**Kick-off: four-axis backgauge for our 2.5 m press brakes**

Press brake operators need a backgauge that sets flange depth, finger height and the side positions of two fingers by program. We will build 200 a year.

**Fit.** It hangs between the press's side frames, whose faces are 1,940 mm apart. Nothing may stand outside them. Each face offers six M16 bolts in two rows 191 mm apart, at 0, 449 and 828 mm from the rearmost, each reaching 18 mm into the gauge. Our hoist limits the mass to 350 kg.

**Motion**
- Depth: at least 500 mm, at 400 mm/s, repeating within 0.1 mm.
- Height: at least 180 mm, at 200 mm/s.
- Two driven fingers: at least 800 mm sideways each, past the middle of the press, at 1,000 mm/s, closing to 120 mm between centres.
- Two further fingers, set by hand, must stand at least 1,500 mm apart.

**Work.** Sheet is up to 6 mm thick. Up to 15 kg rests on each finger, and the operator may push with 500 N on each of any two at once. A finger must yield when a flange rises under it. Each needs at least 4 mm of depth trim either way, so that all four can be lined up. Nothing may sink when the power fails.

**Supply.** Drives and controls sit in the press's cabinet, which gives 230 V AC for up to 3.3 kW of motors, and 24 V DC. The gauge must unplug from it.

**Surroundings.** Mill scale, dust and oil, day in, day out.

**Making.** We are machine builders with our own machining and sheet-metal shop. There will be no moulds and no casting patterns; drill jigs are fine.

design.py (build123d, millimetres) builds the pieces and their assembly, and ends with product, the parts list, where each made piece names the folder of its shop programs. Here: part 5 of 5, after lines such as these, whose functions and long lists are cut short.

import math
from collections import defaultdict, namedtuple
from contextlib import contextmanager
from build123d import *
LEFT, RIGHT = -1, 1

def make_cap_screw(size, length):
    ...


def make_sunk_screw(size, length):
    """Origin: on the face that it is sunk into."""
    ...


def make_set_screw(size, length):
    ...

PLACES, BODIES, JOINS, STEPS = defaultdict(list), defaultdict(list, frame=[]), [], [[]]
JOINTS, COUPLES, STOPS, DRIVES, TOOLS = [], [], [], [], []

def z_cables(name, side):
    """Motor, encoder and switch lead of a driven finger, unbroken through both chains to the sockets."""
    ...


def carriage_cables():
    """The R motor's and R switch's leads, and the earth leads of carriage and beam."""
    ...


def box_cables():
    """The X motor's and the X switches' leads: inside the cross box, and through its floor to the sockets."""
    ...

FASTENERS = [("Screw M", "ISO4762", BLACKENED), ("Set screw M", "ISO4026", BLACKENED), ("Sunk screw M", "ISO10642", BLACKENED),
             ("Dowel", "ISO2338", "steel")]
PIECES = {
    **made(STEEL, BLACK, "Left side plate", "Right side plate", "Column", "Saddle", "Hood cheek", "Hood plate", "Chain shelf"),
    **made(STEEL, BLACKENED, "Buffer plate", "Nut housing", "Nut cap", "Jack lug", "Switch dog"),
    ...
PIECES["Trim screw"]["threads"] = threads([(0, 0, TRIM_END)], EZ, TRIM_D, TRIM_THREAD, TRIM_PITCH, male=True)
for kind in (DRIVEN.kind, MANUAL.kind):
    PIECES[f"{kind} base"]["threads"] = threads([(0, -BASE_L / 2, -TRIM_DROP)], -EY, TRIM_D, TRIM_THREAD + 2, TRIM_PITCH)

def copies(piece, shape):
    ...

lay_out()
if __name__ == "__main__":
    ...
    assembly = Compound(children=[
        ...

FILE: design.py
        *copies("Screw M4x12", make_cap_screw(4, 12)),  # Screw M4x12
        *copies("Screw M5x12", make_cap_screw(5, 12)),  # Screw M5x12
        *copies("Screw M5x16", make_cap_screw(5, 16)),  # Screw M5x16
        *copies("Screw M5x20", make_cap_screw(5, 20)),  # Screw M5x20
        *copies("Screw M5x25", make_cap_screw(5, 25)),  # Screw M5x25
        *copies("Screw M6x12", make_cap_screw(6, 12)),  # Screw M6x12
        *copies("Screw M6x16", make_cap_screw(6, 16)),  # Screw M6x16
        *copies("Screw M6x20", make_cap_screw(6, 20)),  # Screw M6x20
        *copies("Screw M6x22", make_cap_screw(6, 22)),  # Screw M6x22
        *copies("Screw M6x25", make_cap_screw(6, 25)),  # Screw M6x25
        *copies("Screw M6x35", make_cap_screw(6, 35)),  # Screw M6x35
        *copies("Screw M8x12", make_cap_screw(8, 12)),  # Screw M8x12
        *copies("Screw M8x16", make_cap_screw(8, 16)),  # Screw M8x16
        *copies("Screw M8x20", make_cap_screw(8, 20)),  # Screw M8x20
        *copies("Screw M8x22", make_cap_screw(8, 22)),  # Screw M8x22
        *copies("Screw M8x25", make_cap_screw(8, 25)),  # Screw M8x25
        *copies("Screw M8x30", make_cap_screw(8, 30)),  # Screw M8x30
        *copies("Screw M8x40", make_cap_screw(8, 40)),  # Screw M8x40
        *copies("Screw M8x55", make_cap_screw(8, 55)),  # Screw M8x55
        *copies("Screw M8x130", make_cap_screw(8, 130)),  # Screw M8x130
        *copies("Sunk screw M5x12", make_sunk_screw(5, 12)),  # Sunk screw M5x12
        *copies("Set screw M4x8", make_set_screw(4, 8)),  # Set screw M4x8
        *copies("Set screw M5x5", make_set_screw(5, 5)),  # Set screw M5x5
        *copies("Set screw M5x6", make_set_screw(5, 6)),  # Set screw M5x6
        *copies("Set screw M6x8", make_set_screw(6, 8)),  # Set screw M6x8
        *copies("Set screw M8x40", make_set_screw(8, 40)),  # Set screw M8x40
    ])

    product = {
        "name": "Four-axis press brake backgauge",
        "yearly": 200,
        "part_of": "press brake",
        "stands": False,
        "mounted": ["Left side plate-1", "Right side plate-1"],
        "pieces": PIECES | {name: {"bought": f"{standard} {name.split()[-1]}", "finish": finish} for name in PLACES
                            for kind, standard, finish in FASTENERS if name.startswith(kind)},
        "bodies": BODIES,
        "joins": JOINS,
        # The controller keeps Z1 and Z2 apart by their absolute encoders. Outward the buffers under the beam, and inward
        # the bumper between the two, are met before a chain runs out.
        "joints": JOINTS,
        "stops": STOPS,
        "couples": COUPLES,
        "drives": DRIVES,
        "tools": TOOLS,
        # Supplies, from the press's cabinet. Every lead runs unbroken and screened to crimp contacts in one of two sockets.
        #   Power socket, 14 cores and earth: four servo drives on 230 V AC, X 9 A (27 A peak), R 6 A (limited to 9.5 A in the drive),
        #   Z1 and Z2 2.8 A each (8.4 A); 24 V DC 0.8 A for the R brake.
        #   Feedback socket, 47 cores: 5 V 0.2 A from each drive to its encoder; 24 V DC 0.1 A for the five switches.
        # X motor: drive X, 4 x 1.5 mm2 (d 10); its encoder: d 6; both inside the cross box.
        # X limit switches: inputs 1 and 2, d 3, along the right plate and inside the cross box.
        # R motor and brake: drive R and its brake output, 4 x 1 + 2 x 0.5 mm2 (d 9); its encoder: d 6; R limit switch: input 3, d 3.
        # Z motors: drives Z1 and Z2, 4 x 0.5 mm2 (d 6); their encoders: d 6; their outer limit switches: inputs 4 and 5, d 4.
        # Earth: each motor by its own core, the frame by the power socket's housing, carriage and beam by leads of 4 mm2 (d 4).
        # In the cabinet each drive has its breaker and limits its motor's I2t; a self-holding contactor keeps them off after a power cut.
        # The stop button and rear gate open a two-channel safety relay, stop category 1: the drives brake at peak torque (X in 0.1 s),
        # the R brake drops, and after 0.2 s all four drives are cut. Without power they short their motors' windings, which brakes them.
        "cables": z_cables("Z1", LEFT) + z_cables("Z2", RIGHT) + carriage_cables() + box_cables(),
        "order": STEPS[0],
        "show": [{"move": {"X": -200, "Z1": 250, "Z2": -230}, "seconds": 1.3},
                 {"move": {"R": 110}, "seconds": 0.8},
                 {"move": {"X": 180}, "seconds": 1.3},
                 {"move": {"R": -40}, "seconds": 0.9},
                 {"move": {"X": -120, "Z1": -30, "Z2": 40}, "seconds": 1.1},
                 {"move": {"X": 0, "R": 0, "Z1": 0, "Z2": 0}, "seconds": 0.9}],
        "carries": [{"on": [tool["on"] for tool in TOOLS], "newtons": 600}],
        "spec": {"grams": 276000, "size": [1940, None, None], "volts": 230, "watts": 3300,
                 "mates": [["Left side plate-1", "M16"], ["Right side plate-1", "M16"]],
                 "loads": [{"on": tool["on"], "newtons": 500, "way": [0, -1, 0], "at": tool["at"]} for tool in TOOLS[:2]]},
    }
